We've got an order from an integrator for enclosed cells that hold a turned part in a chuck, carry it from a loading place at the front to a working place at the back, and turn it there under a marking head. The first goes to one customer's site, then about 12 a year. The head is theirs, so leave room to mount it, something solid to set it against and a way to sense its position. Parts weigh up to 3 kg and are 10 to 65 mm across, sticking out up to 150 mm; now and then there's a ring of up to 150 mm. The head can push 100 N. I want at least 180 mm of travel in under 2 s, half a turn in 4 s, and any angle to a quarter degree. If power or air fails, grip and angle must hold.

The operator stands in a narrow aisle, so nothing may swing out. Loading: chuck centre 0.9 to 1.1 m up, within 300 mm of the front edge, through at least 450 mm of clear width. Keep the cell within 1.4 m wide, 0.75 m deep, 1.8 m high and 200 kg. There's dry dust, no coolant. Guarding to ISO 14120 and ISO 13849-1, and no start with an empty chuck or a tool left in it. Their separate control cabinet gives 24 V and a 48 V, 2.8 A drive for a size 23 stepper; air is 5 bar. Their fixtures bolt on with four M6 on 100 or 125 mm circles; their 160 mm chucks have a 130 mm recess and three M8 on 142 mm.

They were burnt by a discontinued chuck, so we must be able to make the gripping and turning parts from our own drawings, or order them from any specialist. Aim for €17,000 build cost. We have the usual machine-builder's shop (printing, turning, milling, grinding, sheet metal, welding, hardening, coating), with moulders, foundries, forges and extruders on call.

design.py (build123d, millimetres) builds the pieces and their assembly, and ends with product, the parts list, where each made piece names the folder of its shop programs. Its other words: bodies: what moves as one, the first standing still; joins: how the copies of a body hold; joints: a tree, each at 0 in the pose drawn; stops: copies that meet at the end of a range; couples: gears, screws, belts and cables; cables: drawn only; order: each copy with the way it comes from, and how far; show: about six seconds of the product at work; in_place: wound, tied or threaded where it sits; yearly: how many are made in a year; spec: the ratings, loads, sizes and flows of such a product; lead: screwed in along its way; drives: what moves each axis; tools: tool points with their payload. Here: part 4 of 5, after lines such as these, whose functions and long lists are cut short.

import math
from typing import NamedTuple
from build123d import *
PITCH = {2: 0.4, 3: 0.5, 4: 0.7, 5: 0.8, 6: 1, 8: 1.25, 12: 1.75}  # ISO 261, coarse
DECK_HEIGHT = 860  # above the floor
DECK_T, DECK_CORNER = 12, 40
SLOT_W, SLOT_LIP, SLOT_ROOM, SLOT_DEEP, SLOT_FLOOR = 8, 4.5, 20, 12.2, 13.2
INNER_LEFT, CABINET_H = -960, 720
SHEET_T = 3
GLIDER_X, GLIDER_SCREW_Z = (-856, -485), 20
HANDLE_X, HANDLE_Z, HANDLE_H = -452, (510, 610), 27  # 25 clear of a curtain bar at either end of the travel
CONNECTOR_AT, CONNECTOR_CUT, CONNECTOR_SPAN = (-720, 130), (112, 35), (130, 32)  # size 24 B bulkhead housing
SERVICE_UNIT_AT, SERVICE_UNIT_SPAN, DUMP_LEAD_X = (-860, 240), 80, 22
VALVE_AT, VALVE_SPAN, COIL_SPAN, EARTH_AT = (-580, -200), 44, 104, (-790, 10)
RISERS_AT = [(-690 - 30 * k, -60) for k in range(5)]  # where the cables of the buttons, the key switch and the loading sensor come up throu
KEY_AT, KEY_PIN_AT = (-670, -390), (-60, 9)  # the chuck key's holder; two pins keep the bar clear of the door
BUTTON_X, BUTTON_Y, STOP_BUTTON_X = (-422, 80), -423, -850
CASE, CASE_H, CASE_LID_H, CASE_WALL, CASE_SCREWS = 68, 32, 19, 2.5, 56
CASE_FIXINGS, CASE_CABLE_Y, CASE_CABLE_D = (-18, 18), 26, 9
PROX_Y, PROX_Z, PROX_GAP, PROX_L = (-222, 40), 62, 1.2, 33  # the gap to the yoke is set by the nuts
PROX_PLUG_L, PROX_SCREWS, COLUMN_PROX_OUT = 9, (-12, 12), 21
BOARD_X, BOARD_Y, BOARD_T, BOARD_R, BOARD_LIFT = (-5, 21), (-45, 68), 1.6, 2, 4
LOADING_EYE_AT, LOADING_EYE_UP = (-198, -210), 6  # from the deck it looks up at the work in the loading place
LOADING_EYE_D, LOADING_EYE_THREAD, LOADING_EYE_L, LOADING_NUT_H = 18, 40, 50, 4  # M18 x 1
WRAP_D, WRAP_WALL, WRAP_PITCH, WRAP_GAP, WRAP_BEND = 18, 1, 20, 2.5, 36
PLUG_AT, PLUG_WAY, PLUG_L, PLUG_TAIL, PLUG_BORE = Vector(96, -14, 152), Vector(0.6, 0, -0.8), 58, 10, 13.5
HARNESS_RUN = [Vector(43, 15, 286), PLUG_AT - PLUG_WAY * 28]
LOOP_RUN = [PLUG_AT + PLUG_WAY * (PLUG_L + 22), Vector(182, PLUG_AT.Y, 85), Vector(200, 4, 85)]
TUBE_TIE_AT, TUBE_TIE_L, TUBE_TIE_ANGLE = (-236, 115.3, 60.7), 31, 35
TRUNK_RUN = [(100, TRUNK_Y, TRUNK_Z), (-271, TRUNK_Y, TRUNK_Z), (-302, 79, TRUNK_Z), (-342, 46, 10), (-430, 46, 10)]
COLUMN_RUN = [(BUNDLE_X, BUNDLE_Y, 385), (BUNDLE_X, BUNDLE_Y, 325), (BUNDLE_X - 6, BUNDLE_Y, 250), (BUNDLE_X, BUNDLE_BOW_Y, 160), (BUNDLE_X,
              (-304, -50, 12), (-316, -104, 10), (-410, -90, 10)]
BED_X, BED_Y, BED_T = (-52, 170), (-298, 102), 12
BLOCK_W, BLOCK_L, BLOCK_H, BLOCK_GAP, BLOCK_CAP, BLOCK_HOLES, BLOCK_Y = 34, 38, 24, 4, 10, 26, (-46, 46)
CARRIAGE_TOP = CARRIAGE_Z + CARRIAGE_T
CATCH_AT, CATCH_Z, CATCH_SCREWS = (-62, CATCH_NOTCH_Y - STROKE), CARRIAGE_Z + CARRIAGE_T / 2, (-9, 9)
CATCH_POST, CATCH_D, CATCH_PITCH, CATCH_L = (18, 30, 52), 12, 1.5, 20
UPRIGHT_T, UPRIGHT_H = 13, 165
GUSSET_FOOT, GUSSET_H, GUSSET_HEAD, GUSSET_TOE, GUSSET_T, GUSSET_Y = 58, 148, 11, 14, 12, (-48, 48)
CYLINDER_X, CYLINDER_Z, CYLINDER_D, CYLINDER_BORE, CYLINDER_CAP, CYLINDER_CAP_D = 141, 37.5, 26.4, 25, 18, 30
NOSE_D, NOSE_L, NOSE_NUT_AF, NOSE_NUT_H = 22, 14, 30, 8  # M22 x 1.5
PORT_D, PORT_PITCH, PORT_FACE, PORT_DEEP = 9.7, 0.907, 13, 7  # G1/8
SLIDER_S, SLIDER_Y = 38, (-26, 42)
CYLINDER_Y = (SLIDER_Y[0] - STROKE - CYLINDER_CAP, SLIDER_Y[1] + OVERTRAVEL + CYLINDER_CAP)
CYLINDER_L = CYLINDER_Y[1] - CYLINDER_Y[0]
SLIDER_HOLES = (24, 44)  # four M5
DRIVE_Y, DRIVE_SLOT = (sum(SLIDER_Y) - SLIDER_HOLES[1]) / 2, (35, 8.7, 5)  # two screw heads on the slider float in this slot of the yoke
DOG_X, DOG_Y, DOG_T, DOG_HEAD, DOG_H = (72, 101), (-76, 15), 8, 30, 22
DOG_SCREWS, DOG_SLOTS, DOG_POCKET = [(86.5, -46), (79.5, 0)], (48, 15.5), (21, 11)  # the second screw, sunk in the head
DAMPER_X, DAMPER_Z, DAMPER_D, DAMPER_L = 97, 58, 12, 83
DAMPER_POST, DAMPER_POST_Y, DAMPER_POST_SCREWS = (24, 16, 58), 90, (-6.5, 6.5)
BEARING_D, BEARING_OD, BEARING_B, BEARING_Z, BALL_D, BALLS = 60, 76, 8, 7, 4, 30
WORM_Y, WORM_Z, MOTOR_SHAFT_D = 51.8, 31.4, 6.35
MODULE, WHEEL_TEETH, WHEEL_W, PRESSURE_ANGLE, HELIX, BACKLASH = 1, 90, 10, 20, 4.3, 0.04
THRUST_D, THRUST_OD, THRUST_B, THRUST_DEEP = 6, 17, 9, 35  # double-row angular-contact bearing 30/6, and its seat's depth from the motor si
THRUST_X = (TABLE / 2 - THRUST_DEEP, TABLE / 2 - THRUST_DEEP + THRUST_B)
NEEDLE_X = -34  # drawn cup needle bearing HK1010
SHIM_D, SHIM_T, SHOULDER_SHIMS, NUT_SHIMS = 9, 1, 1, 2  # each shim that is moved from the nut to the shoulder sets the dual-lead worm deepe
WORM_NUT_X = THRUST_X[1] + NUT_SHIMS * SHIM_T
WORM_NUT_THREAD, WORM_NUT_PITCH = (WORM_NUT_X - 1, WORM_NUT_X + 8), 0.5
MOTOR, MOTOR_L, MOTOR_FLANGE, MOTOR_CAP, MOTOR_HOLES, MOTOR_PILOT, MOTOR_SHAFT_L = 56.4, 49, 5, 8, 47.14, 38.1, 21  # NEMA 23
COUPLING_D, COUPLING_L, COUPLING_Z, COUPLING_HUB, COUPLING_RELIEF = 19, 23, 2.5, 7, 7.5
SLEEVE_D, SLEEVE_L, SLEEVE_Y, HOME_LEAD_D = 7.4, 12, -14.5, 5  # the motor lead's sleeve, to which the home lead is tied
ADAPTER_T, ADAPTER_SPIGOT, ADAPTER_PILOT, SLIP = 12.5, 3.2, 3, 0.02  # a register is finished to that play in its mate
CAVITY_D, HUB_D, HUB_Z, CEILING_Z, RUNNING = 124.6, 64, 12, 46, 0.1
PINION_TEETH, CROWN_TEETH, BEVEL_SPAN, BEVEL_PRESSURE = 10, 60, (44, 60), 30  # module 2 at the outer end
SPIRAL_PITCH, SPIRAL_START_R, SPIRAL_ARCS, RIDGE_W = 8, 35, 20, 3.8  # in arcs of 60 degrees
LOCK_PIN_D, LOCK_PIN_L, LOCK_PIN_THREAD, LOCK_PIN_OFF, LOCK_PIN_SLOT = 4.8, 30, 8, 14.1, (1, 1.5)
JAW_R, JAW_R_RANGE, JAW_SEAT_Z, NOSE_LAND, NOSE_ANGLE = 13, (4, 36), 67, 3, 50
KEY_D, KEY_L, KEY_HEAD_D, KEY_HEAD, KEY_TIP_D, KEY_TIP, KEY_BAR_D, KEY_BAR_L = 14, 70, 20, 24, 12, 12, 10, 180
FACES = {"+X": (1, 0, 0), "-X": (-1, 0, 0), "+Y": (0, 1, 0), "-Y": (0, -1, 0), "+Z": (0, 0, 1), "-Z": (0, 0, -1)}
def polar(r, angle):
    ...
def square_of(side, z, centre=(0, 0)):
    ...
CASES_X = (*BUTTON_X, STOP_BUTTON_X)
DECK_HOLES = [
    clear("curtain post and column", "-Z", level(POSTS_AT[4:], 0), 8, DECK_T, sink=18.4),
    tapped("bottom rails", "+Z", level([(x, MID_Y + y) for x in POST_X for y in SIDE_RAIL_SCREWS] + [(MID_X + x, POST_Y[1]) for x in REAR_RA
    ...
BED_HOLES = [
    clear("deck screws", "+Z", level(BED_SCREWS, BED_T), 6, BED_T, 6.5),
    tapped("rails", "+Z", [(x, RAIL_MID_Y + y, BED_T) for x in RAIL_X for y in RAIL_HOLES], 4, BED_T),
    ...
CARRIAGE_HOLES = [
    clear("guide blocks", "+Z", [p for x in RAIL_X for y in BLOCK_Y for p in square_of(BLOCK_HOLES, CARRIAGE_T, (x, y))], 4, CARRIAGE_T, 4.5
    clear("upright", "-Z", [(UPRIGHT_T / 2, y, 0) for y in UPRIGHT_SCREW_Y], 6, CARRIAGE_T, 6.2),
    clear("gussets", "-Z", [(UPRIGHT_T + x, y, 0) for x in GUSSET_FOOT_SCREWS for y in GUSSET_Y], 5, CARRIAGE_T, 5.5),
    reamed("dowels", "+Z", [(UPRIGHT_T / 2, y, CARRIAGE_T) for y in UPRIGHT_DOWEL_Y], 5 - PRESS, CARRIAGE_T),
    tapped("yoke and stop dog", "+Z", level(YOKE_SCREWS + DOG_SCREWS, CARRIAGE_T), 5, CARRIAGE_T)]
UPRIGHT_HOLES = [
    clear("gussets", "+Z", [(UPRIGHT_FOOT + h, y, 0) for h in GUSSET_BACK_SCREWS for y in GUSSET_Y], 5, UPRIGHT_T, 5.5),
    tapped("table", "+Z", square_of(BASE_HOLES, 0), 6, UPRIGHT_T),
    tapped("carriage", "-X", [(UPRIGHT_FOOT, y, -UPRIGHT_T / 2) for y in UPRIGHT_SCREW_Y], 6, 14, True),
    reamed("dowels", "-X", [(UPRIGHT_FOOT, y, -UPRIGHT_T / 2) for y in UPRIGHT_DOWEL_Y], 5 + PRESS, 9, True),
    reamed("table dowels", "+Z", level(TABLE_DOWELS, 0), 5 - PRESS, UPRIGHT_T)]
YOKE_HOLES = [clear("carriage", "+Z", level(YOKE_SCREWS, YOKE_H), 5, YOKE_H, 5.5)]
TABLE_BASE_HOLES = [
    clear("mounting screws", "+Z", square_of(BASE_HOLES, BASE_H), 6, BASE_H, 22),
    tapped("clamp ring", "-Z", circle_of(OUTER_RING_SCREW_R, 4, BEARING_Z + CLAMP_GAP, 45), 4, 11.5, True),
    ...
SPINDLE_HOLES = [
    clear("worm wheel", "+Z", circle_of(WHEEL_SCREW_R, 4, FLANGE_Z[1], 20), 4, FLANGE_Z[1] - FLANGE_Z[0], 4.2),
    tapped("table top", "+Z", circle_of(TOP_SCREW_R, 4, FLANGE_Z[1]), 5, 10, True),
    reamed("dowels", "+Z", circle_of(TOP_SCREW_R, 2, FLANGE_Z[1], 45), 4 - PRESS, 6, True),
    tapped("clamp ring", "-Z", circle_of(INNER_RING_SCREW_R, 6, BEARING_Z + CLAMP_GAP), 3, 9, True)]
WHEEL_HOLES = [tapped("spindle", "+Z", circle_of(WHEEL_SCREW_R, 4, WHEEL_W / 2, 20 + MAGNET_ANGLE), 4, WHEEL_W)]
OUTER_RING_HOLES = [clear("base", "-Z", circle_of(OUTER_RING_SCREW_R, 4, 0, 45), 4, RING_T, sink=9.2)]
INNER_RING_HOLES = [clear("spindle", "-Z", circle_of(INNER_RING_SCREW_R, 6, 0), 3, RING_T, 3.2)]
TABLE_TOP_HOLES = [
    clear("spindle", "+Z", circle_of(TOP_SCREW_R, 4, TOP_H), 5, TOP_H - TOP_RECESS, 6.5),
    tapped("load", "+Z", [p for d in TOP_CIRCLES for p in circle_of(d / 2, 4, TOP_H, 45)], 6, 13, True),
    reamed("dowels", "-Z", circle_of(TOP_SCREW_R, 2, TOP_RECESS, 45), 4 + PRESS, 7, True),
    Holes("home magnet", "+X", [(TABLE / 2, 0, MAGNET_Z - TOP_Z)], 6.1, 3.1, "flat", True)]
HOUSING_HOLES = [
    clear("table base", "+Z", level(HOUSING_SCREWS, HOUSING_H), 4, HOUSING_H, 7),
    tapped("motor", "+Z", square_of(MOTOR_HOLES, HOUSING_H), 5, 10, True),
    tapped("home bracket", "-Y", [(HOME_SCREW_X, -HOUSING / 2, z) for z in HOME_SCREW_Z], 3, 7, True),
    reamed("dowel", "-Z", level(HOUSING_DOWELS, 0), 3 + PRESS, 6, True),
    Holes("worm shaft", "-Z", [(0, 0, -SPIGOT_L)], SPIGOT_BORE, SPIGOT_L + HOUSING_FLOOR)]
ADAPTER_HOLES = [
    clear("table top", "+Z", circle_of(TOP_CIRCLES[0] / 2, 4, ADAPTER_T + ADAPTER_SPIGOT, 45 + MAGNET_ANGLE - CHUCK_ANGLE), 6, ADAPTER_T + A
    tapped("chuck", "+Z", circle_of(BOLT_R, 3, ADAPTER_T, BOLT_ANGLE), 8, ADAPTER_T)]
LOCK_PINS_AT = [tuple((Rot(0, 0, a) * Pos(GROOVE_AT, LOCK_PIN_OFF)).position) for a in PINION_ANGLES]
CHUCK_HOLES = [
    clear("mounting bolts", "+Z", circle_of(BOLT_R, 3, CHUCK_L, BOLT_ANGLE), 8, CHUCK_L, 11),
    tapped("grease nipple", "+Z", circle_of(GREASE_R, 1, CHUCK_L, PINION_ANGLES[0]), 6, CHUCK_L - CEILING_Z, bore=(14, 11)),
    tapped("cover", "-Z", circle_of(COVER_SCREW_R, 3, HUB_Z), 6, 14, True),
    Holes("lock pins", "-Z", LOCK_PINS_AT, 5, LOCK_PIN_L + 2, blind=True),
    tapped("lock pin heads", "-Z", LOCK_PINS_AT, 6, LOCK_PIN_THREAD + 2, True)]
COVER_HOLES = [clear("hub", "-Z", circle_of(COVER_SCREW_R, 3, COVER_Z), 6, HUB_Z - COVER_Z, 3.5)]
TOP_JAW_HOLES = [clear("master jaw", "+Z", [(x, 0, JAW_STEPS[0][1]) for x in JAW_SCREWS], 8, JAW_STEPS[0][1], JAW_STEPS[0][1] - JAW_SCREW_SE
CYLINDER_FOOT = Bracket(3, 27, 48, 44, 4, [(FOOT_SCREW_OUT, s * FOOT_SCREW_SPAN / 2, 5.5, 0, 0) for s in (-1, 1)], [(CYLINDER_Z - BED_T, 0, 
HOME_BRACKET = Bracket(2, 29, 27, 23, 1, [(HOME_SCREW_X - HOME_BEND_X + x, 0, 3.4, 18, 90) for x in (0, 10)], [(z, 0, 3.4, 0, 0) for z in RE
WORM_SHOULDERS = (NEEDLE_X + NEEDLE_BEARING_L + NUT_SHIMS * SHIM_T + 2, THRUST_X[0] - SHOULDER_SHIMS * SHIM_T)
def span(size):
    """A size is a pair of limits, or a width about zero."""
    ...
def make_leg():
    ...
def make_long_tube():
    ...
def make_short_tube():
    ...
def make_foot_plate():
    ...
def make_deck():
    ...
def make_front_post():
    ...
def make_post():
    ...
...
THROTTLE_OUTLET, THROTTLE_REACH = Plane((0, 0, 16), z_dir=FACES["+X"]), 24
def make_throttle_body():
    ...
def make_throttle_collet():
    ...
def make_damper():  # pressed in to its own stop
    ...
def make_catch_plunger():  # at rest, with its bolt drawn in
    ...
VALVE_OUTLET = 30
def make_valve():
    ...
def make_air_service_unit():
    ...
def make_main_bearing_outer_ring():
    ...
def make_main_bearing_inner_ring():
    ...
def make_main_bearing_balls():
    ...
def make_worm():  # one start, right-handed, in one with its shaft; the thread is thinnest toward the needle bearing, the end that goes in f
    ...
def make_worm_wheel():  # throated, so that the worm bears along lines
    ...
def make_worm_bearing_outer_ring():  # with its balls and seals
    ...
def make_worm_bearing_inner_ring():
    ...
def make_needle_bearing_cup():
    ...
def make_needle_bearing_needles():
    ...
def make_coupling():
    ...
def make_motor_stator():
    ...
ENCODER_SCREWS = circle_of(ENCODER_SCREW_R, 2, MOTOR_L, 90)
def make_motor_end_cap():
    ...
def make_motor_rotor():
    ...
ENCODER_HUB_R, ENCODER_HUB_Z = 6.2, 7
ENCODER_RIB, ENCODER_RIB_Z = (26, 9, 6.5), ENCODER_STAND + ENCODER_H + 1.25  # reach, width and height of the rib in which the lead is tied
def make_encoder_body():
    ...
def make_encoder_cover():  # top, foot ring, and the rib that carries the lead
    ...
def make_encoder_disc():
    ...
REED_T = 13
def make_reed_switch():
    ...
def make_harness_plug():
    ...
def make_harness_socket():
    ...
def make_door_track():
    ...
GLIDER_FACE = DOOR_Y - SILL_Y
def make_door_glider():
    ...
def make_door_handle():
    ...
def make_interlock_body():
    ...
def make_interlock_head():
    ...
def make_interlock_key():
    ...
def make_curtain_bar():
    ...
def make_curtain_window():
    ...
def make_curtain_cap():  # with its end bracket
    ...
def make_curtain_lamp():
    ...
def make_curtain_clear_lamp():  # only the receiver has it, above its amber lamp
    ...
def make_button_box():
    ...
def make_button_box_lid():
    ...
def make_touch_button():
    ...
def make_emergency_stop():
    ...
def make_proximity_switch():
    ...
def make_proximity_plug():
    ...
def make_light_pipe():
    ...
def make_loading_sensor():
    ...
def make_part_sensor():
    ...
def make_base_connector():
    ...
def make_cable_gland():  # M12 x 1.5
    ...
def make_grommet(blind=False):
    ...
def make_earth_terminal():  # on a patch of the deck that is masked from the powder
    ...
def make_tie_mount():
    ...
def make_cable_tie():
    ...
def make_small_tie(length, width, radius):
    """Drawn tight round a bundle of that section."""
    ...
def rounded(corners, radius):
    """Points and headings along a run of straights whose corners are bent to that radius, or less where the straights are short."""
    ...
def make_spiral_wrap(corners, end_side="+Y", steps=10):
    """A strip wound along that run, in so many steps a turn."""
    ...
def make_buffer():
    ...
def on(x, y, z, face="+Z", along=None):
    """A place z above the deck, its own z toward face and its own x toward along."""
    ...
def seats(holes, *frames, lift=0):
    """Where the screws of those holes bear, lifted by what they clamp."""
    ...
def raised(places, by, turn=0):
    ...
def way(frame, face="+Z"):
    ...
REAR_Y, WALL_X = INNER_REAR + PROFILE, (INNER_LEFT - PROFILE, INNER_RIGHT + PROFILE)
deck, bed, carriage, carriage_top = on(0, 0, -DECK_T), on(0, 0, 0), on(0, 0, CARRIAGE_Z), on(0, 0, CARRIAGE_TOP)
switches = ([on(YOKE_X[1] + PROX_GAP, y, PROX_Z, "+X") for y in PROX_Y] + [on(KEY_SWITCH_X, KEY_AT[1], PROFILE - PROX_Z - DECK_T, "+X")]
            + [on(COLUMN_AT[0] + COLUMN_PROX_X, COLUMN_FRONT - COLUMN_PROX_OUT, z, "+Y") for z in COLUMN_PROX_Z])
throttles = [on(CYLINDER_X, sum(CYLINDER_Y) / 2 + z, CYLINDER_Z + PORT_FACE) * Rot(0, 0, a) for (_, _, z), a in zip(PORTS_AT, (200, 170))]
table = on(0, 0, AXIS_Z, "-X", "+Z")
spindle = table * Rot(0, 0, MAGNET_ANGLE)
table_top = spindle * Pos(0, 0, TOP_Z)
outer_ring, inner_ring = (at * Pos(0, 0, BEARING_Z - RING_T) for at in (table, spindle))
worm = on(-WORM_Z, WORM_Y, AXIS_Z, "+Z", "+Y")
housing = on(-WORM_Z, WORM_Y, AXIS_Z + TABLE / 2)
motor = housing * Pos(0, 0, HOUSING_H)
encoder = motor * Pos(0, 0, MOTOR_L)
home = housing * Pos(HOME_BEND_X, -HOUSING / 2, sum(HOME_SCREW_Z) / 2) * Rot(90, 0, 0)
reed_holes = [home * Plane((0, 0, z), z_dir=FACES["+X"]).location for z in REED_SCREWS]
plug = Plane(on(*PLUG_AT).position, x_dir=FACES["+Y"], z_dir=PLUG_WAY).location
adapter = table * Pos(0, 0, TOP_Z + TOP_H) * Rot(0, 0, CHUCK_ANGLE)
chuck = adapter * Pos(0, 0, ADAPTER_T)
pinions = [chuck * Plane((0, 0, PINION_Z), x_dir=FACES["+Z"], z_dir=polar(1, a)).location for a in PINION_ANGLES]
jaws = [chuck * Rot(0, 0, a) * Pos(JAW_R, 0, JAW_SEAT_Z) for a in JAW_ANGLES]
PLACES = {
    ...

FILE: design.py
    "Cylinder foot": [on(CYLINDER_X, y, BED_T, "+Z", face) for y, face in zip(CYLINDER_Y, ("-Y", "+Y"))],
    "Nose nut": raised([on(CYLINDER_X, y, CYLINDER_Z, face) for y, face in zip(CYLINDER_Y, ("-Y", "+Y"))], CYLINDER_FOOT.t),
    "Cylinder foot screw": seats(BED_HOLES[2], bed, lift=CYLINDER_FOOT.t),
    "Throttle body": throttles,
    "Throttle collet": throttles,
    "Carriage plate": [carriage],
    "Block screw": seats(CARRIAGE_HOLES[0], carriage),
    "Upright": [table],
    "Upright screw": seats(CARRIAGE_HOLES[1], carriage),
    "Upright dowel": seats(CARRIAGE_HOLES[3], carriage, lift=-8),
    "Gusset": [on(UPRIGHT_T, y, CARRIAGE_TOP, "-Y") for y in GUSSET_Y],
    "Gusset screw": seats(CARRIAGE_HOLES[2], carriage) + seats(UPRIGHT_HOLES[0], table),
    "Yoke": [carriage_top],
    "Yoke screw": seats(YOKE_HOLES[0], carriage_top),
    "Drive screw": [on(CYLINDER_X + x, DRIVE_Y, CYLINDER_Z + SLIDER_S / 2) for x in span(SLIDER_HOLES[0])],
    "Stop dog": [carriage_top],
    "Dog washer": [carriage_top * Pos(*p, DOG_T) for p in DOG_SCREWS],
    "Dog screw": [carriage_top * Pos(*p, DOG_T + 1) for p in DOG_SCREWS],
    "Table base": [table],
    "Table screw": seats(TABLE_BASE_HOLES[0], table),
    "Table dowel": seats(UPRIGHT_HOLES[4], table, lift=-8),
    **{"Main bearing " + part: [table * Pos(0, 0, BEARING_Z + k * BEARING_B) for k in (0, 1)] for part in ("outer ring", "inner ring", "balls")},
    "Outer clamp ring": [outer_ring],
    "Outer ring screw": seats(OUTER_RING_HOLES[0], outer_ring),
    "Spindle": [spindle],
    "Inner clamp ring": [inner_ring],
    "Inner ring screw": seats(INNER_RING_HOLES[0], inner_ring),
    "Worm wheel": raised([table], WORM_Z),
    "Wheel screw": seats(SPINDLE_HOLES[0], spindle),
    "Grease nipple": seats(TABLE_BASE_HOLES[5], table) + seats(CHUCK_HOLES[1], chuck),
    "Worm bearing outer ring": raised([worm], THRUST_X[0]),
    "Worm bearing inner ring": raised([worm], THRUST_X[0]),
    "Worm": [worm],
    "Worm shim": [worm * Pos(0, 0, x + k * SHIM_T) for x, count in ((WORM_SHOULDERS[1], SHOULDER_SHIMS), (THRUST_X[1], NUT_SHIMS)) for k in range(count)],
    "Worm nut": raised([worm], WORM_NUT_X),
    "Needle cup": raised([worm], NEEDLE_X),
    "Needle cage": raised([worm], NEEDLE_X),
    "Table top": [table_top],
    "Top screw": seats(TABLE_TOP_HOLES[0], table_top),
    "Top dowel": seats(SPINDLE_HOLES[2], spindle, lift=-6),
    "Home magnet": seats(TABLE_TOP_HOLES[3], table_top, lift=-3.1),
    "Coupling housing": [housing],
    "Housing screw": seats(HOUSING_HOLES[0], housing),
    "Housing dowel": seats(TABLE_BASE_HOLES[4], table, lift=-5),
    "Coupling": raised([housing], COUPLING_Z),
    "Motor stator": [motor],
    "Motor end cap": [motor],
    "Motor rotor": [motor],
    "Motor screw": seats(HOUSING_HOLES[1], housing, lift=MOTOR_FLANGE),
    "Encoder body": [encoder],
    "Encoder cover": [encoder],
    "Encoder disc": [encoder],
    "Encoder hub screw": [encoder * Plane((0, MOTOR_SHAFT_D / 2 + 3, ENCODER_HUB_Z), z_dir=FACES["+Y"]).location],
    "Encoder screw": raised([motor * Pos(*p) for p in ENCODER_SCREWS], 1),
    "Home bracket": [home],
    "Home bracket screw": seats(HOUSING_HOLES[2], housing, lift=HOME_BRACKET.t),
    "Reed switch": [home],
    "Reed screw": raised(reed_holes, 3.2 - REED_T, 180),
    "Reed nut": raised(reed_holes, HOME_BRACKET.t),
    "Harness plug": [plug],
    "Harness socket": [plug],
    "Adapter": [adapter],
    "Adapter screw": seats(ADAPTER_HOLES[0], adapter),
    "Chuck body": [chuck],
    "Chuck bolt": seats(CHUCK_HOLES[0], chuck),
    "Scroll": [chuck],
    "Pinion": pinions,
    "Lock pin": [chuck * Pos(x, y, 0.5) for x, y, _ in LOCK_PINS_AT],
    "Chuck cover": [chuck],
    "Cover screw": seats(COVER_HOLES[0], chuck),
    "Master jaw A": jaws[:1],
    "Master jaw B": jaws[1:2],
    "Master jaw C": jaws[2:],
    "Top jaw": jaws,
    "Jaw screw": seats(TOP_JAW_HOLES[0], *jaws),
    "Chuck key": [on(*KEY_AT, 0)],
    "Key bar": [on(*KEY_AT, KEY_HEAD / 2, "+X")],
    "Key pin": seats(DECK_HOLES[14], deck, lift=-11),
}


def copies(name, piece):
    return [at * piece for at in PLACES[name]]


if __name__ == "__main__":
    assembly = Compound(children=[
        *copies("Leg", make_leg()),  # Leg
        *copies("Long tube", make_long_tube()),  # Long tube
        *copies("Short tube", make_short_tube()),  # Short tube
        *copies("Foot plate", make_foot_plate()),  # Foot plate
        *copies("Levelling foot", make_levelling_foot()),  # Levelling foot
        *copies("Foot nut", make_nut(12, 18, 10.8)),  # Foot nut
        *copies("Deck", make_deck()),  # Deck
        *copies("Deck screw", make_cap_screw(8, 12)),  # Deck screw
        *copies("Front post", make_front_post()),  # Front post
        *copies("Post", make_post()),  # Post
        *copies("Column", make_column()),  # Column
        *copies("Mid post", make_mid_post()),  # Mid post
        *copies("Side rail", make_side_rail()),  # Side rail
        *copies("Rear rail", make_rear_rail()),  # Rear rail
        *copies("Front rail", make_front_rail()),  # Front rail
        *copies("Round corner cube", make_corner_cube(True)),  # Round corner cube
        *copies("Corner cube", make_corner_cube(False)),  # Corner cube
        *copies("Cube screw", make_button_screw(8, 20)),  # Cube screw
        *copies("Post screw", make_sunk_screw(8, 30)),  # Post screw
        *copies("Column screw", make_button_screw(8, 20)),  # Column screw
        *copies("Post key", make_dowel(SLOT_W, 16)),  # Post key
        *copies("Corner connector", make_corner_connector()),  # Corner connector
        *copies("Corner set screw", make_set_screw(6, 8)),  # Corner set screw
        *copies("Cross screw", make_cap_screw(8, 45)),  # Cross screw
        *copies("Bottom rail screw", make_cap_screw(6, 35)),  # Bottom rail screw
        *copies("Slot nut", make_slot_nut(6)),  # Slot nut
        *copies("Small slot nut", make_slot_nut(4)),  # Small slot nut
        *copies("Sill", make_sill()),  # Sill
        *copies("Sill screw", make_sunk_screw(5, 20)),  # Sill screw
        *copies("Header screw", make_button_screw(5, 10)),  # Header screw
        *copies("Door track", make_door_track()),  # Door track
        *copies("Track screw", make_button_screw(4, 8)),  # Track screw
        *copies("Door glider", make_door_glider()),  # Door glider
        *copies("Door", make_door()),  # Door
        *copies("Glider screw", make_button_screw(4, 10)),  # Glider screw
        *copies("Door handle", make_door_handle()),  # Door handle
        *copies("Handle screw", make_button_screw(6, 12)),  # Handle screw
        *copies("Interlock key", make_interlock_key()),  # Interlock key
        *copies("Key screw", make_button_screw(4, 12)),  # Key screw
        *copies("Key nut", make_lock_nut(4, 7, 3.2, 5)),  # Key nut
        *copies("Partition", make_partition()),  # Partition
        *copies("Partition screw", make_button_screw(5, 10)),  # Partition screw
        *copies("Jamb", make_jamb()),  # Jamb
        *copies("Jamb screw", make_button_screw(6, 12)),  # Jamb screw
        *copies("Rear wall", make_rear_wall()),  # Rear wall
        *copies("Side wall", make_side_wall()),  # Side wall
        *copies("Roof", make_roof()),  # Roof
        *copies("Wall screw", make_button_screw(6, 14)),  # Wall screw
        *copies("Hatch", make_hatch()),  # Hatch
        *copies("Hatch screw", make_button_screw(6, 14)),  # Hatch screw
        *copies("Hatch nut", make_nut(6, 10, 5.2)),  # Hatch nut
        *copies("Base connector", make_base_connector()),  # Base connector
        *copies("Connector screw", make_cap_screw(4, 12)),  # Connector screw
        *copies("Connector nut", make_nut(4, 7, 3.2)),  # Connector nut
        *copies("Air service unit", make_air_service_unit()),  # Air service unit
        *copies("Service unit screw", make_button_screw(6, 12)),  # Service unit screw
        *copies("Solenoid valve", make_valve()),  # Solenoid valve
        *copies("Valve screw", make_cap_screw(4, 35)),  # Valve screw
        *copies("Cable gland", make_cable_gland()),  # Cable gland
        *copies("Earth terminal", make_earth_terminal()),  # Earth terminal
        *copies("Earth washer", make_ring(5.1, 9.2, 1.2)),  # Earth washer
        *copies("Earth screw", make_cap_screw(5, 12)),  # Earth screw
        *copies("Button box", make_button_box()),  # Button box
        *copies("Grommet", make_grommet()),  # Grommet
        *copies("Blind grommet", make_grommet(blind=True)),  # Blind grommet
        *copies("Box screw", make_button_screw(4, 10)),  # Box screw
        *copies("Button box lid", make_button_box_lid()),  # Button box lid
        *copies("Lid screw", make_cap_screw(4, 25)),  # Lid screw
        *copies("Touch button", make_touch_button()),  # Touch button
        *copies("Emergency stop", make_emergency_stop()),  # Emergency stop
        *copies("Button nut", make_nut(30, 36, 6)),  # Button nut
        *copies("Curtain bar", make_curtain_bar()),  # Curtain bar
        *copies("Curtain window", make_curtain_window()),  # Curtain window
        *copies("Curtain cap", make_curtain_cap()),  # Curtain cap
        *copies("Curtain indicator", make_curtain_lamp()),  # Curtain indicator
        *copies("Curtain amber lamp", make_curtain_lamp()),  # Curtain amber lamp
        *copies("Curtain clear lamp", make_curtain_clear_lamp()),  # Curtain clear lamp
        *copies("Curtain screw", make_button_screw(6, 14)),  # Curtain screw
        *copies("Interlock body", make_interlock_body()),  # Interlock body
        *copies("Interlock head", make_interlock_head()),  # Interlock head
        *copies("Interlock screw", make_cap_screw(4, 35)),  # Interlock screw
        *copies("Switch bracket", make_switch_bracket()),  # Switch bracket
        *copies("Bracket screw", make_button_screw(6, 12)),  # Bracket screw
        *copies("Proximity switch", make_proximity_switch()),  # Proximity switch
        *copies("Proximity plug", make_proximity_plug()),  # Proximity plug
        *copies("Switch nut", make_nut(8, 13, 4)),  # Switch nut
        *copies("Upper plate", make_upper_plate()),  # Upper plate
        *copies("Lower plate", make_lower_plate()),  # Lower plate
        *copies("Eye plate", make_eye_plate()),  # Eye plate
        *copies("Plate screw", make_button_screw(6, 14)),  # Plate screw
        *copies("Part sensor", make_part_sensor()),  # Part sensor
        *copies("Part sensor screw", make_cap_screw(3, 12)),  # Part sensor screw
        *copies("Loading sensor", make_loading_sensor()),  # Loading sensor
        *copies("Loading sensor nut", make_nut(LOADING_EYE_D, 24, LOADING_NUT_H)),  # Loading sensor nut
        *copies("Buffer", make_buffer()),  # Buffer
        *copies("Stop block", make_stop_block()),  # Stop block
        *copies("Stop block screw", make_cap_screw(6, 22)),  # Stop block screw
        *copies("Tie mount", make_tie_mount()),  # Tie mount
        *copies("Tie mount screw", make_button_screw(6, 14)),  # Tie mount screw
        *copies("Cable tie", make_cable_tie()),  # Cable tie
        *copies("Motor tie", make_small_tie(SLEEVE_D + HOME_LEAD_D, SLEEVE_D, SLEEVE_D / 2 - SLIP)),  # Motor tie
        *copies("Encoder tie", make_small_tie(*ENCODER_RIB[1:], 0)),  # Encoder tie
        *copies("Tube tie", make_small_tie(TUBE_TIE_L, WRAP_D, WRAP_D / 2 - SLIP)),  # Tube tie
        *copies("Harness wrap", make_spiral_wrap(HARNESS_RUN + LOOP_RUN, "-Z", 16)),  # Harness wrap
        *copies("Trunk wrap", make_spiral_wrap(TRUNK_RUN)),  # Trunk wrap
        *copies("Column wrap", make_spiral_wrap(COLUMN_RUN)),  # Column wrap
        *copies("Sensor box", make_sensor_box()),  # Sensor box
        *copies("Board spacer", make_ring(3.2, 6, BOARD_LIFT)),  # Board spacer
        *copies("Sensor board", make_sensor_board()),  # Sensor board
        *copies("Board screw", make_cap_screw(3, 10)),  # Board screw
        *copies("Sensor box lid", make_sensor_box_lid()),  # Sensor box lid
        *copies("Light pipe", make_light_pipe()),  # Light pipe
        *copies("Sensor lid screw", make_cap_screw(2, 8)),  # Sensor lid screw
        *copies("Sensor box screw", make_cap_screw(4, 35)),  # Sensor box screw
        *copies("Sub-plate", make_sub_plate()),  # Sub-plate
        *copies("Sub-plate screw", make_cap_screw(6, 16)),  # Sub-plate screw
        *copies("Sub-plate dowel", make_dowel(6, 16)),  # Sub-plate dowel
        *copies("Guide rail", make_guide_rail()),  # Guide rail
        *copies("Rail screw", make_cap_screw(4, 20)),  # Rail screw
        *copies("Guide block", make_guide_block()),  # Guide block
        *copies("Guide end cap", make_guide_end_cap()),  # Guide end cap
        *copies("Damper post", make_damper_post()),  # Damper post
        *copies("Damper post screw", make_cap_screw(5, 16)),  # Damper post screw
        *copies("Damper", make_damper()),  # Damper
        *copies("Damper nut", make_nut(DAMPER_D, 18, 6)),  # Damper nut
        *copies("Catch post", make_catch_post()),  # Catch post
        *copies("Catch post screw", make_sunk_screw(5, 20)),  # Catch post screw
        *copies("Catch plunger", make_catch_plunger()),  # Catch plunger
        *copies("Cylinder tube", make_cylinder_tube()),  # Cylinder tube
        *copies("Cylinder slider", make_cylinder_slider()),  # Cylinder slider
        *copies("Cylinder foot", make_cylinder_foot()),  # Cylinder foot
        *copies("Nose nut", make_nut(NOSE_D, NOSE_NUT_AF, NOSE_NUT_H)),  # Nose nut
        *copies("Cylinder foot screw", make_cap_screw(5, 12)),  # Cylinder foot screw
        *copies("Throttle body", make_throttle_body()),  # Throttle body
        *copies("Throttle collet", make_throttle_collet()),  # Throttle collet
        *copies("Carriage plate", make_carriage_plate()),  # Carriage plate
        *copies("Block screw", make_cap_screw(4, 10)),  # Block screw
        *copies("Upright", make_upright()),  # Upright
        *copies("Upright screw", make_cap_screw(6, 16)),  # Upright screw
        *copies("Upright dowel", make_dowel(5, 16)),  # Upright dowel
        *copies("Gusset", make_gusset()),  # Gusset
        *copies("Gusset screw", make_cap_screw(5, 16)),  # Gusset screw
        *copies("Yoke", make_yoke()),  # Yoke
        *copies("Yoke screw", make_cap_screw(5, 25)),  # Yoke screw
        *copies("Drive screw", make_cap_screw(5, 6)),  # Drive screw
        *copies("Stop dog", make_stop_dog()),  # Stop dog
        *copies("Dog washer", make_ring(5.3, 10, 1)),  # Dog washer
        *copies("Dog screw", make_cap_screw(5, 18)),  # Dog screw
        *copies("Table base", make_table_base()),  # Table base
        *copies("Table screw", make_cap_screw(6, 30)),  # Table screw
        *copies("Table dowel", make_dowel(5, 16)),  # Table dowel
        *copies("Main bearing outer ring", make_main_bearing_outer_ring()),  # Main bearing outer ring
        *copies("Main bearing inner ring", make_main_bearing_inner_ring()),  # Main bearing inner ring
        *copies("Main bearing balls", make_main_bearing_balls()),  # Main bearing balls

        *copies("Outer clamp ring", make_outer_clamp_ring()),  # Outer clamp ring
        *copies("Outer ring screw", make_sunk_screw(4, 16)),  # Outer ring screw
        *copies("Spindle", make_spindle()),  # Spindle
        *copies("Inner clamp ring", make_inner_clamp_ring()),  # Inner clamp ring
        *copies("Inner ring screw", make_cap_screw(3, 10)),  # Inner ring screw
        *copies("Worm wheel", make_worm_wheel()),  # Worm wheel
        *copies("Wheel screw", make_cap_screw(4, 10)),  # Wheel screw
        *copies("Grease nipple", make_grease_nipple_nipple()),  # Grease nipple
        *copies("Worm bearing outer ring", make_worm_bearing_outer_ring()),  # Worm bearing outer ring
        *copies("Worm bearing inner ring", make_worm_bearing_inner_ring()),  # Worm bearing inner ring
        *copies("Worm", make_worm()),  # Worm
        *copies("Worm shim", make_ring(THRUST_D + RUNNING, SHIM_D, SHIM_T)),  # Worm shim
        *copies("Worm nut", make_lock_nut(THRUST_D, 10, 3.9, 6)),  # Worm nut
        *copies("Needle cup", make_needle_bearing_cup()),  # Needle cup
        *copies("Needle cage", make_needle_bearing_needles()),  # Needle cage
        *copies("Table top", make_table_top()),  # Table top
        *copies("Top screw", make_cap_screw(5, 25)),  # Top screw
        *copies("Top dowel", make_dowel(4, 12)),  # Top dowel
        *copies("Home magnet", make_dowel(6, 3)),  # Home magnet
        *copies("Coupling housing", make_coupling_housing()),  # Coupling housing
        *copies("Housing screw", make_cap_screw(4, 35)),  # Housing screw
        *copies("Housing dowel", make_dowel(3, 10)),  # Housing dowel
        *copies("Coupling", make_coupling()),  # Coupling
        *copies("Motor stator", make_motor_stator()),  # Motor stator
        *copies("Motor end cap", make_motor_end_cap()),  # Motor end cap
        *copies("Motor rotor", make_motor_rotor()),  # Motor rotor
        *copies("Motor screw", make_cap_screw(5, 14)),  # Motor screw
        *copies("Encoder body", make_encoder_body()),  # Encoder body
        *copies("Encoder cover", make_encoder_cover()),  # Encoder cover
        *copies("Encoder disc", make_encoder_disc()),  # Encoder disc
        *copies("Encoder hub screw", make_set_screw(3, 3)),  # Encoder hub screw
        *copies("Encoder screw", make_button_screw(3, 6)),  # Encoder screw
        *copies("Home bracket", make_home_bracket()),  # Home bracket
        *copies("Home bracket screw", make_button_screw(3, 8)),  # Home bracket screw
        *copies("Reed switch", make_reed_switch()),  # Reed switch
        *copies("Reed screw", make_cap_screw(3, 16)),  # Reed screw
        *copies("Reed nut", make_lock_nut(3, 5.5, 2.4, 4)),  # Reed nut
        *copies("Harness plug", make_harness_plug()),  # Harness plug
        *copies("Harness socket", make_harness_socket()),  # Harness socket
        *copies("Adapter", make_adapter()),  # Adapter
        *copies("Adapter screw", make_cap_screw(6, 20)),  # Adapter screw
        *copies("Chuck body", make_chuck_body()),  # Chuck body
        *copies("Chuck bolt", make_cap_screw(8, 65)),  # Chuck bolt
        *copies("Scroll", make_scroll()),  # Scroll
        *copies("Pinion", make_pinion()),  # Pinion
        *copies("Lock pin", make_lock_pin()),  # Lock pin
        *copies("Chuck cover", make_chuck_cover()),  # Chuck cover
        *copies("Cover screw", make_button_screw(6, 16)),  # Cover screw
        *copies("Master jaw A", make_master_jaw_a()),  # Master jaw A
        *copies("Master jaw B", make_master_jaw_b()),  # Master jaw B
        *copies("Master jaw C", make_master_jaw_c()),  # Master jaw C
        *copies("Top jaw", make_top_jaw()),  # Top jaw
        *copies("Jaw screw", make_cap_screw(8, 20)),  # Jaw screw
        *copies("Chuck key", make_chuck_key()),  # Chuck key
        *copies("Key bar", make_key_bar()),  # Key bar
        *copies("Key pin", make_dowel(6, 30)),  # Key pin
    ])


# ================================================================ the product
def thread(d, start, end, pitch=0, male=False):
    return {"male": male, "d": d, "pitch": pitch or PITCH[d], "from": start, "to": end}


def made(folder, material, finish, *threads):
    return {"folder": folder, "material": material, "finish": finish} | ({"threads": threads} if threads else {})


def bought(name, material, finish, grams, *threads):
    return {"bought": name, "material": material, "finish": finish, "grams": grams} | ({"threads": threads} if threads else {})


def standard(name, finish="zinc steel"):
    return {"bought": name, "finish": finish}


def every(*pieces):
    return [f"{piece}-{k + 1}" for piece in pieces for k in range(len(PLACES[piece]))]


def place_of(copy):
    piece, _, number = copy.rpartition("-")
    return PLACES[piece][int(number) - 1]


def put(names, side, travel):
    return {"put": names, "from": FACES[side] if isinstance(side, str) else side, "travel": travel}


def fit(names, travel, face="+Z"):
    """Steps that bring each copy in along one of its own axes."""
    sides = {}
    for name in names:
        sides.setdefault(tuple(way(place_of(name), face)), []).append(name)
    return [put(group, side, travel) for side, group in sides.items()]


def group(name, first, *steps):
    return {"group": name, "steps": [{"put": first}, *steps]}


def slot_nuts(along, upper=None):
    """The nuts that are slid into the upper or the lower slots of one direction."""
    return [n for n in every("Slot nut", "Small slot nut")
            if abs(Vector(way(place_of(n), "+X")).dot(Vector(FACES[along]))) > 0.5 and upper in (None, place_of(n).position.Z > DECK_HEIGHT + CABINET_H / 2)]


def hinge(name, base, moves, at, **more):
    return {"name": name, "type": "hinge", "on": base, "moves": moves, "at": at.position, "axis": way(at), **more}


def lead(d, finish, frame=(), carriage=(), harness=(), radius=0):
    """A cable by its corners above the deck: on the carriage, in the harness, on the frame; between these it hangs free."""
    runs = [(body, rounded(run, radius or 4 * d)) for body, run in (("carriage", carriage), ("harness", harness), ("frame", frame)) if run]
    return {"d": d, "finish": finish, "through": [[body, on(*p).position, heading] for body, run in runs for p, heading in run]}


def out_of(place, *distances):
    """Points above the deck on the axis of a place."""
    return [(place * Pos(0, 0, s)).position - bed.position for s in distances]


def down_harness(k):
    """The run of the k-th lead through the wrap into the harness plug."""
    aside = Plane((0, 0, 0), x_dir=FACES["+Y"], z_dir=PLUG_WAY).from_local_coords(polar(3.2, 120 * k))
    return [p + aside for p in (*HARNESS_RUN, PLUG_AT + PLUG_WAY * PLUG_TAIL)]


def to_connector(k):
    """The end of the k-th cable at the base connector."""
    x, z = CONNECTOR_AT[0] + 48 - 14 * (k // 2), CONNECTOR_AT[1] - 8 + 16 * (k % 2)
    return [(x, REAR_Y - 80, z), (x, WALL_PORT_Y, z)]


def behind_trunk(k):
    """The run of the k-th lead from the side rail, along the rear rail and under the trunk."""
    x, y = 197 + 4 * k, 134 + 3.5 * k
    return [(x, 22, 51), (x, 66, 47), (x - 58, y, 44), (-272 - 4 * k, y, 44), (-274 - 4 * k, 94 + 3 * k, 44), (-345, 88 + 4 * k, 8), (-600, 80 + 4 * k, 4), *to_connector(2 + k)]


def under_deck(k):
    """The run from the k-th button down through one gland and up through another."""
    x, y, riser = CASES_X[k], BUTTON_Y + CASE_CABLE_Y, RISERS_AT[k]
    return [(x, BUTTON_Y + 4, BUTTON_TERMINAL_Z if x in BUTTON_X else STOP_TERMINAL_Z), (x, y, 14), (x, y, -60), (*riser, -60), (*riser, 110), *to_connector(9 + k)]


PLATE_ALLOY, PROFILE_ALLOY, SHEET_ALLOY = "aluminium 6061-T6", "aluminium 6063-T6", "aluminium 5052-H32"
FLEXIBLE = {"flexible": True}
MILD_STEEL, CASE_STEEL = "mild steel S235", "case-hardening steel 16MnCr5"
GUIDE = "profile rail and two carriages 15, low, 400 long, 11.4 kN"
DOOR_GUIDE = "low-profile linear guide 17 x 8 with two gliders, brass thread inserts, 1138 long"
CYLINDER = "rodless air cylinder, magnetically coupled (400 N), bore 25, stroke 215, air cushions at both ends, 0.7 MPa"
THROTTLE = "exhaust throttle elbow G1/8 for tube 4"
MAIN_BEARING = "thin section bearing 60 x 76 x 8, angular, matched for back-to-back preload, 6 kN"
WORM_SET = "dual-lead worm gear set, module 1, 90:1, centres 51.8: case-hardened and ground worm shaft, throated bronze wheel"
WORM_BEARING = "double-row angular-contact ball bearing 30/6-2RS, 6 x 17 x 9, sealed, 3.1 kN"
NEEDLE_BEARING = "drawn cup needle bearing HK1010, 10 x 14 x 10"
STEPPER = "NEMA stepper motor 23, 56 x 49, double shaft 6.35, 1 N m, 2.8 A"
ENCODER = "incremental hollow-shaft encoder 38 mm, 1000 lines, 5 V"
CONNECTOR = "circular plastic connector with bayonet ring, 16 poles, 5 A, keyed"
CURTAIN = "safety light curtain, 508 mm field, 24 V 0.3 A, with end brackets"
INTERLOCK = "tongue interlock switch, 2 NC"
PROXIMITY = "inductive proximity sensor M8 x 1, range 2 mm, 24 V PNP"
BLACK, GREY, YELLOW, BLUE, WRAP = "black rubber", "#8e9094 plastic", "#e3bd12 plastic", "#2f86d6 plastic", "#b9c3cf plastic"

JAW_RATIO, BEVEL_RATIO = -SPIRAL_PITCH / 360, -PINION_TEETH / CROWN_TEETH
JAW_TRAVEL = [r - JAW_R for r in JAW_R_RANGE]
MASTERS = every("Master jaw A", "Master jaw B", "Master jaw C")
PORTS = [at * THROTTLE_OUTLET.offset(THROTTLE_REACH).location for at in throttles]
PROX_TAILS = [out_of(at, PROX_L + PROX_PLUG_L, PROX_L + PROX_PLUG_L + 13) for at in switches]
WALL_PORT_Y, BUTTON_TERMINAL_Z, STOP_TERMINAL_Z = REAR_Y + SHEET_T - 16, CASE_H + CASE_LID_H - 16, CASE_H + CASE_LID_H - 26
VALVE_PORTS = [[(VALVE_AT[0] + x, VALVE_AT[1] + y, 18) for x in (VALVE_OUTLET + 36, VALVE_OUTLET)] for y in (-11, 11)]

product = {
    "name": "Enclosed chuck positioning cell",
    "yearly": 12,
    "pieces": {
        "Leg": made("leg", MILD_STEEL, "white paint"),
        "Long tube": made("long_tube", MILD_STEEL, "white paint"),
        "Short tube": made("short_tube", MILD_STEEL, "white paint"),
        "Foot plate": made("foot_plate", MILD_STEEL, "white paint"),
        "Levelling foot": bought("levelling foot M12 x 80, base 60, rubber pad, 500 kg", "steel", "zinc steel", 120, thread(12, (0, 0, 0), (0, 0, 80), male=True)),
        "Foot nut": standard("ISO4032 M12"),
        "Deck": made("deck", MILD_STEEL, "#45433f paint", *[thread(12, (x, y, 0), (x, y, DECK_T), 1.5) for holes in DECK_HOLES[8:10] for x, y, _ in holes.at],
                     thread(LOADING_EYE_D, (*LOADING_EYE_AT, 0), (*LOADING_EYE_AT, DECK_T), 1)),
        "Deck screw": standard("ISO4762 M8x12", "zinc steel"),
        "Front post": made("front_post", PROFILE_ALLOY, "aluminium"),
        "Post": made("post", PROFILE_ALLOY, "aluminium"),
        "Column": made("column", PROFILE_ALLOY, "aluminium"),
        "Mid post": made("mid_post", PROFILE_ALLOY, "aluminium"),
        "Side rail": made("side_rail", PROFILE_ALLOY, "aluminium"),
        "Rear rail": made("rear_rail", PROFILE_ALLOY, "aluminium"),
        "Front rail": made("front_rail", PROFILE_ALLOY, "aluminium"),
        "Round corner cube": bought("quarter-round corner connector for profile 40, three-way", "die-cast aluminium", "aluminium", 90),
        "Corner cube": bought("cube corner connector for profile 40, three-way", "die-cast aluminium", "aluminium", 130),
        "Cube screw": standard("ISO7380 M8x20", "zinc steel"),
        "Post screw": standard("ISO10642 M8x30", "zinc steel"),
        "Column screw": standard("ISO7380 M8x20", "zinc steel"),
        "Post key": standard("ISO2338 8x16"),
        "Corner connector": bought("inner corner connector for profile 40, slot 8, M6", "cast steel", "zinc steel", 33, *[thread(6, *ends) for ends in ANGLE_THREADS]),
        "Corner set screw": standard("ISO4026 M6x8", "zinc steel"),
        "Cross screw": standard("ISO4762 M8x45", "zinc steel"),
        "Bottom rail screw": standard("ISO4762 M6x35", "zinc steel"),
        "Slot nut": bought("T-slot nut for profile, slot 8, M6, drop-in with ball, steel", "mild steel", "zinc steel", 14, thread(6, (0, 0, NUT_RIB), (0, 0, -NUT_BODY))),
        "Small slot nut": bought("T-slot nut for profile, slot 8, M4, drop-in with ball, steel", "mild steel", "zinc steel", 15, thread(4, (0, 0, NUT_RIB), (0, 0, -NUT_BODY))),
        "Sill": made("sill", PROFILE_ALLOY, "aluminium"),
        "Sill screw": standard("ISO10642 M5x20", "zinc steel"),
        "Header screw": standard("ISO7380 M5x10", "zinc steel"),
        "Door track": bought(DOOR_GUIDE, "aluminium", "aluminium", 150),
        "Track screw": standard("ISO7380 M4x8", "blackened steel"),
        "Door glider": bought(DOOR_GUIDE, "acetal (POM)", "black plastic", 12, thread(4, (0, GLIDER_FACE, GLIDER_SCREW_Z), (0, GLIDER_FACE + 8.2, GLIDER_SCREW_Z))),
        "Door": made("door", SHEET_ALLOY, "#dcdee0 paint"),
        "Glider screw": standard("ISO7380 M4x10", "blackened steel"),
        "Door handle": bought("bow handle 100 mm, M6", "aluminium", "#17171a anodised aluminium", 45, *[thread(6, (0, y, 0), (0, y, 12)) for y in span(HANDLE_Z[1] - HANDLE_Z[0])]),
        "Handle screw": standard("ISO7380 M6x12", "zinc steel"),
        "Interlock key": bought("cranked tongue for a door interlock", "stainless steel 304", "stainless steel", 20),
        "Key screw": standard("ISO7380 M4x12", "blackened steel"),
        "Key nut": standard("ISO10511 M4"),
        "Partition": made("partition", SHEET_ALLOY, "#dcdee0 paint"),
        "Partition screw": standard("ISO7380 M5x10", "zinc steel"),
        "Jamb": made("jamb", MILD_STEEL, "#dcdee0 paint"),
        "Jamb screw": standard("ISO7380 M6x12", "zinc steel"),
        "Rear wall": made("rear_wall", SHEET_ALLOY, "#dcdee0 paint"),
        "Side wall": made("side_wall", SHEET_ALLOY, "#dcdee0 paint"),
        "Roof": made("roof", SHEET_ALLOY, "#dcdee0 paint"),
        "Wall screw": standard("ISO7380 M6x14", "zinc steel"),
        "Hatch": made("hatch", SHEET_ALLOY, "#dcdee0 paint"),
        "Hatch screw": standard("ISO7380 M6x14", "zinc steel"),
        "Hatch nut": standard("ISO4032 M6"),
        "Base connector": bought("supply and signal inlet socket, bulkhead size 24 B, 64 poles, 10 A, keyed", "die-cast aluminium", "grey paint", 280),
        "Connector screw": standard("ISO4762 M4x12", "zinc steel"),
        "Connector nut": standard("ISO4032 M4"),
        "Air service unit": bought("air service unit G1/4: lockable shut-off, filter, regulator and soft-start dump valve 24 V 2 W", "die-cast aluminium", "grey paint", 750,
                                   *[thread(6, (x, 0, 0), (x, 0, -12)) for x in span(SERVICE_UNIT_SPAN)]),
        "Service unit screw": standard("ISO7380 M6x12", "zinc steel"),
        "Solenoid valve": bought("5/3 solenoid valve, exhaust centre, with push-in fittings and silencers, 24 V 2 W", "aluminium", "aluminium", 280),
        "Valve screw": standard("ISO4762 M4x35", "zinc steel"),
        "Cable gland": standard("GLAND M12", GREY),
        "Earth terminal": bought("crimp ring terminal M5, bare, 1.5-2.5 mm2", "copper, tinned", "tin", 0.8),
        "Earth washer": bought("spring lock washer M5, DIN 127 B, 5.1 x 9.2 x 1.2", "spring steel", "zinc steel", 0.4),
        "Earth screw": standard("ISO4762 M5x12", "zinc steel"),
        "Button box": bought("push-button enclosure 68 x 68, base", "PC", "#dedcd6 plastic", 65, *[thread(4, p, (*p[:2], CASE_H - 12)) for p in square_of(CASE_SCREWS, CASE_H)]),
        "Grommet": bought("rubber grommet for a 10 mm hole, 10 x 7, 2.5 mm panel", "rubber", BLACK, 0.6),
        "Blind grommet": bought("rubber grommet, blind, for a 10 mm hole, 2.5 mm panel", "rubber", BLACK, 0.8),
        "Box screw": standard("ISO7380 M4x10", "zinc steel"),
        "Button box lid": bought("push-button enclosure 68 x 68, lid with one hole", "PC", "#ecc808 plastic", 35),
        "Lid screw": standard("ISO4762 M4x25", "zinc steel"),
        "Touch button": bought("optical touch button, M30 base, 24 V 25 mA", "PC", "black plastic", 80, thread(30, (0, 0, 0), (0, 0, -16), 1.5, True)),
        "Emergency stop": bought("emergency stop button 30 mm, twist release, 2 NC", "PA6", "red plastic", 70, thread(30, (0, 0, 0), (0, 0, -16), 1.5, True)),
        "Button nut": bought("panel nut M30 x 1.5", "PA6", "black plastic", 3, thread(30, (0, 0, 0), (0, 0, 6), 1.5)),
        "Curtain bar": bought(CURTAIN, "aluminium", "#f4d516 paint", 520),
        "Curtain window": bought(CURTAIN, "acrylic", "black plastic", 30),
        "Curtain cap": bought(CURTAIN, "zinc", "black paint", 60),
        "Curtain indicator": bought(CURTAIN, "PC", "#45e88a plastic", 2),
        "Curtain amber lamp": bought(CURTAIN, "PC", "#ff8a1e plastic", 2),
        "Curtain clear lamp": bought(CURTAIN, "PC", "#45e88a plastic", 0.2),
        "Curtain screw": standard("ISO7380 M6x14", "blackened steel"),
        "Interlock body": bought(INTERLOCK, "PBT-GF30", "black plastic", 70),
        "Interlock head": bought(INTERLOCK, "PBT-GF30", "#a3231f plastic", 25),
        "Interlock screw": standard("ISO4762 M4x35", "zinc steel"),
        "Switch bracket": made("switch_bracket", MILD_STEEL, "zinc steel"),
        "Bracket screw": standard("ISO7380 M6x12", "zinc steel"),
        "Proximity switch": bought(PROXIMITY, "brass", "nickel", 12, thread(8, (0, 0, 0), (0, 0, PROX_L), 1, True)),
        "Proximity plug": bought(PROXIMITY, "PA6", "#d9c21a plastic", 1),
        "Switch nut": standard("ISO4035 M8x1"),
        "Upper plate": made("upper_plate", SHEET_ALLOY, "#8a857c anodised aluminium"),
        "Lower plate": made("lower_plate", SHEET_ALLOY, "#55524b anodised aluminium"),
        "Eye plate": made("eye_plate", SHEET_ALLOY, "aluminium"),
        "Plate screw": standard("ISO7380 M6x14", "zinc steel"),
        "Part sensor": bought("diffuse optical sensor with a lockable swivel lens, range 500 mm, 24 V 25 mA, analogue output", "ABS", "black plastic", 20),
        "Part sensor screw": standard("ISO4762 M3x12", "blackened steel"),
        "Loading sensor": bought("diffuse optical sensor M18 x 1 with background suppression, range 15-200 mm, light spot 8 mm, 24 V PNP", "PBT-GF30", "black plastic", 20,
                                 thread(LOADING_EYE_D, (0, 0, 0), (0, 0, LOADING_EYE_THREAD), 1, True)),
        "Loading sensor nut": bought("panel nut M18 x 1", "PA6", "black plastic", 1, thread(LOADING_EYE_D, (0, 0, 0), (0, 0, LOADING_NUT_H), 1)),
        "Buffer": bought("stop buffer 20 x 16 with M6 stud", "steel", "blackened steel", 25, thread(6, (0, 0, 0), (0, 0, -11), male=True)),
        "Stop block": made("stop_block", MILD_STEEL, "zinc steel"),
        "Stop block screw": standard("ISO4762 M6x22", "zinc steel"),
        "Tie mount": bought("screw-on cable tie mount, M6", "PA6", "white plastic", 1.5),
        "Tie mount screw": standard("ISO7380 M6x14", "zinc steel"),
        "Cable tie": bought("nylon tie 3.6 wide, cut off at its head", "PA6", "white plastic", 0.5) | FLEXIBLE,
        "Motor tie": bought("cable tie 2.5 x 100, nylon, 80 N, on the motor's sleeve", "PA6", "black plastic", 0.2) | FLEXIBLE,
        "Encoder tie": bought("cable tie 2.5 x 100, nylon, 80 N, on the encoder's rib", "PA6", "black plastic", 0.2) | FLEXIBLE,
        "Tube tie": bought("cable tie 2.5 x 100, nylon, 80 N, on trunk and air tubes", "PA6", "white plastic", 0.2) | FLEXIBLE,
        "Harness wrap": bought("spiral cable wrap 18 x 1, harness length", "LDPE", WRAP, 12) | FLEXIBLE,
        "Trunk wrap": bought("spiral cable wrap 18 x 1, trunk length", "LDPE", WRAP, 25) | FLEXIBLE,
        "Column wrap": bought("spiral cable wrap 18 x 1, column length", "LDPE", WRAP, 22) | FLEXIBLE,
        "Sensor box": made("sensor_box", PLATE_ALLOY, "#55524b anodised aluminium"),
        "Board spacer": bought("spacer sleeve 3.2 x 6 x 4", "aluminium", "aluminium", 0.2),
        "Sensor board": made("sensor_board", "FR4", "green plastic"),
        "Board screw": standard("ISO4762 M3x10", "zinc steel"),
        "Sensor box lid": made("sensor_box_lid", SHEET_ALLOY, "#55524b anodised aluminium"),
        "Light pipe": bought("press-fit light pipe 4 x 14 with head and crush ribs", "PC", "#8c1c1c plastic", 0.2),
        "Sensor lid screw": standard("ISO4762 M2x8", "zinc steel"),
        "Sensor box screw": standard("ISO4762 M4x35", "blackened steel"),
        "Sub-plate": made("sub_plate", PLATE_ALLOY, "#17171a anodised aluminium"),
        "Sub-plate screw": standard("ISO4762 M6x16", "blackened steel"),
        "Sub-plate dowel": standard("ISO2338 6x16"),
        "Guide rail": bought(GUIDE, "bearing steel", "#74777b steel", 580),
        "Rail screw": standard("ISO4762 M4x20", "blackened steel"),
        "Guide block": bought(GUIDE, "bearing steel", "ground steel", 150, *[thread(4, p, (*p[:2], BLOCK_H - 6)) for p in square_of(BLOCK_HOLES, BLOCK_H)]),
        "Guide end cap": bought(GUIDE, "acetal (POM)", "#1f52c4 plastic", 7),
        "Damper post": made("damper_post", PLATE_ALLOY, "#8a857c anodised aluminium", thread(DAMPER_D, *[(0, y, DAMPER_Z - BED_T) for y in span(DAMPER_POST[1])], 1)),
        "Damper post screw": standard("ISO4762 M5x16", "blackened steel"),
        "Damper": bought("shock absorber M12 x 1 with built-in stop, stroke 10, 8 N m", "steel", "blackened steel", 60, thread(DAMPER_D, (0, 0, 14), (0, 0, DAMPER_L), 1, True)),
        "Damper nut": standard("ISO4035 M12x1"),
        "Catch post": made("catch_post", PLATE_ALLOY, "#8a857c anodised aluminium", thread(CATCH_D, *[(x, 0, CATCH_Z) for x in span(CATCH_POST[0])], CATCH_PITCH)),
        "Catch post screw": standard("ISO10642 M5x20", "zinc steel"),
        "Catch plunger": bought("indexing plunger M12 x 1.5, bolt 6 mm, stroke 6, knob with rest position", "steel", "blackened steel", 70,
                                thread(CATCH_D, (0, 0, 0), (0, 0, -CATCH_L), CATCH_PITCH, True)),
        "Cylinder tube": bought(CYLINDER, "stainless steel 304", "stainless steel", 330, *[thread(PORT_D, p, (PORT_FACE - PORT_DEEP, *p[1:]), PORT_PITCH) for p in PORTS_AT],
                                *[thread(NOSE_D, (0, 0, s * CYLINDER_L / 2), (0, 0, s * (CYLINDER_L / 2 + NOSE_L)), 1.5, True) for s in (-1, 1)]),
        "Cylinder slider": bought(CYLINDER, "magnet and steel rings in an aluminium case", "aluminium", 450, *[thread(5, p, (p[0] - 8, *p[1:])) for p in SLIDER_THREADS]),
        "Cylinder foot": made("cylinder_foot", MILD_STEEL, "zinc steel"),
        "Nose nut": bought("cylinder nose nut M22 x 1.5", "steel", "zinc steel", 25, thread(NOSE_D, (0, 0, 0), (0, 0, NOSE_NUT_H), 1.5)),
        "Cylinder foot screw": standard("ISO4762 M5x12", "blackened steel"),
        "Throttle body": bought(THROTTLE, "brass", "nickel", 16, thread(PORT_D, (0, 0, 0), (0, 0, -6), PORT_PITCH, True)),
        "Throttle collet": bought(THROTTLE, "acetal (POM)", "#d4551e plastic", 0.3),
        "Carriage plate": made("carriage_plate", PLATE_ALLOY, "#8a857c anodised aluminium"),
        "Block screw": standard("ISO4762 M4x10", "blackened steel"),
        "Upright": made("upright", PLATE_ALLOY, "#8a857c anodised aluminium"),
        "Upright screw": standard("ISO4762 M6x16", "blackened steel"),
        "Upright dowel": standard("ISO2338 5x16"),
        "Gusset": made("gusset", PLATE_ALLOY, "#8a857c anodised aluminium"),
        "Gusset screw": standard("ISO4762 M5x16", "blackened steel"),
        "Yoke": made("yoke", MILD_STEEL, "zinc steel"),
        "Yoke screw": standard("ISO4762 M5x25", "blackened steel"),
        "Drive screw": standard("ISO4762 M5x6", "blackened steel"),
        "Stop dog": made("stop_dog", MILD_STEEL, "zinc steel"),
        "Dog washer": standard("ISO7089 M5"),
        "Dog screw": standard("ISO4762 M5x18", "zinc steel"),
        "Table base": made("table_base", PLATE_ALLOY, "#17171a anodised aluminium"),
        "Table screw": standard("ISO4762 M6x30", "blackened steel"),
        "Table dowel": standard("ISO2338 5x16"),
        "Main bearing outer ring": bought(MAIN_BEARING, "bearing steel", "ground steel", 34),
        "Main bearing inner ring": bought(MAIN_BEARING, "bearing steel", "ground steel", 30),
        "Main bearing balls": bought(MAIN_BEARING, "steel balls in a brass cage", "brass", 9),
        "Outer clamp ring": made("outer_clamp_ring", "steel C45", "steel"),
        "Outer ring screw": standard("ISO10642 M4x16", "blackened steel"),
        "Spindle": made("spindle", "steel C45", "steel"),
        "Inner clamp ring": made("inner_clamp_ring", "steel C45", "steel"),
        "Inner ring screw": standard("ISO4762 M3x10", "blackened steel"),
        "Worm wheel": bought(WORM_SET, "phosphor bronze", "bronze", 275, *[thread(4, p, (*p[:2], -WHEEL_W / 2)) for p in WHEEL_HOLES[0].at]),
        "Wheel screw": standard("ISO4762 M4x10", "blackened steel"),
        "Grease nipple": bought("grease nipple M6, DIN 71412 A, straight", "zinc steel", "zinc steel", 3.1, thread(6, (0, 0, -5.5), (0, 0, 0), male=True)),
        "Worm bearing outer ring": bought(WORM_BEARING, "bearing steel", "ground steel", 7.5),
        "Worm bearing inner ring": bought(WORM_BEARING, "bearing steel", "ground steel", 2.5),
        "Worm": bought(WORM_SET, CASE_STEEL, "ground steel", 66, thread(THRUST_D, *[(0, 0, z) for z in WORM_NUT_THREAD], WORM_NUT_PITCH, True)),
        "Worm shim": bought("inner-ring shim 6 x 9 x 1", "steel", "steel", 0.3),
        "Worm nut": bought("self-locking nut M6 x 0.5", "steel", "zinc steel", 2.3, thread(THRUST_D, (0, 0, 0), (0, 0, 6), WORM_NUT_PITCH)),
        "Needle cup": bought(NEEDLE_BEARING, "case-hardened sheet steel", "steel", 2.25),
        "Needle cage": bought(NEEDLE_BEARING, "bearing steel 100Cr6 needles in a steel cage", "steel", 1.84),
        "Table top": made("table_top", PLATE_ALLOY, "#17171a anodised aluminium"),
        "Top screw": standard("ISO4762 M5x25", "blackened steel"),
        "Top dowel": standard("ISO2338 4x12"),
        "Home magnet": standard("MAGNET 6x3"),
        "Coupling housing": made("coupling_housing", PLATE_ALLOY, "#17171a anodised aluminium"),
        "Housing screw": standard("ISO4762 M4x35", "blackened steel"),
        "Housing dowel": standard("ISO2338 3x10"),
        "Coupling": bought("helical beam coupling 19 x 23 with clamp hubs, bores 5 and 6.35, relieved between the hubs, 1.5 N m", "aluminium", "aluminium", 14),
        "Motor stator": bought(STEPPER, "laminated steel", "black paint", 400),
        "Motor end cap": bought(STEPPER, "die-cast aluminium", "aluminium", 50, *[thread(3, p, (*p[:2], MOTOR_L - 6)) for p in ENCODER_SCREWS]),
        "Motor rotor": bought(STEPPER, "steel", "ground steel", 200),
        "Motor screw": standard("ISO4762 M5x14", "blackened steel"),
        "Encoder body": bought(ENCODER, "aluminium", "aluminium", 55),
        "Encoder cover": bought(ENCODER, "PA6-GF30", "black plastic", 10),
        "Encoder disc": bought(ENCODER, "stainless steel 303", "steel", 15, thread(3, *[(0, r, ENCODER_HUB_Z) for r in (ENCODER_HUB_R, MOTOR_SHAFT_D / 2)])),
        "Encoder hub screw": standard("ISO4026 M3x3", "blackened steel"),
        "Encoder screw": standard("ISO7380 M3x6", "zinc steel"),
        "Home bracket": made("home_bracket", MILD_STEEL, "blackened steel"),
        "Home bracket screw": standard("ISO7380 M3x8", "blackened steel"),
        "Reed switch": bought("reed switch in a block housing, 24 V 0.1 A", "PA6", "black plastic", 8),
        "Reed screw": standard("ISO4762 M3x16", "zinc steel"),
        "Reed nut": standard("ISO10511 M3", "blackened steel"),
        "Harness plug": bought(CONNECTOR, "PA6-GF30", "black plastic", 17),
        "Harness socket": bought(CONNECTOR, "PA6-GF30", "black plastic", 17),
        "Adapter": made("adapter", PLATE_ALLOY, "aluminium"),
        "Adapter screw": standard("ISO4762 M6x20", "blackened steel"),
        "Chuck body": made("chuck_body", "ductile iron", "ground steel", *[thread(6, p, (*p[:2], LOCK_PIN_THREAD + 2)) for p in LOCK_PINS_AT]),
        "Chuck bolt": standard("ISO4762 M8x65", "blackened steel"),
        "Scroll": made("scroll", CASE_STEEL, "ground steel"),
        "Pinion": made("pinion", CASE_STEEL, "ground steel"),
        "Lock pin": made("lock_pin", "steel C45", "steel", thread(6, (0, 0, 0), (0, 0, LOCK_PIN_THREAD), male=True)),
        "Chuck cover": made("chuck_cover", "ductile iron", "steel"),
        "Cover screw": standard("ISO7380 M6x16", "blackened steel"),
        "Master jaw A": made("master_jaw_a", CASE_STEEL, "ground steel"),
        "Master jaw B": made("master_jaw_b", CASE_STEEL, "ground steel"),
        "Master jaw C": made("master_jaw_c", CASE_STEEL, "ground steel"),
        "Top jaw": made("top_jaw", CASE_STEEL, "ground steel"),
        "Jaw screw": standard("ISO4762 M8x20", "blackened steel"),
        "Chuck key": made("chuck_key", "alloy steel 42CrMo4", "blackened steel"),
        "Key bar": made("key_bar", "alloy steel 42CrMo4", "blackened steel"),
        "Key pin": standard("ISO2338 6x30"),
    },
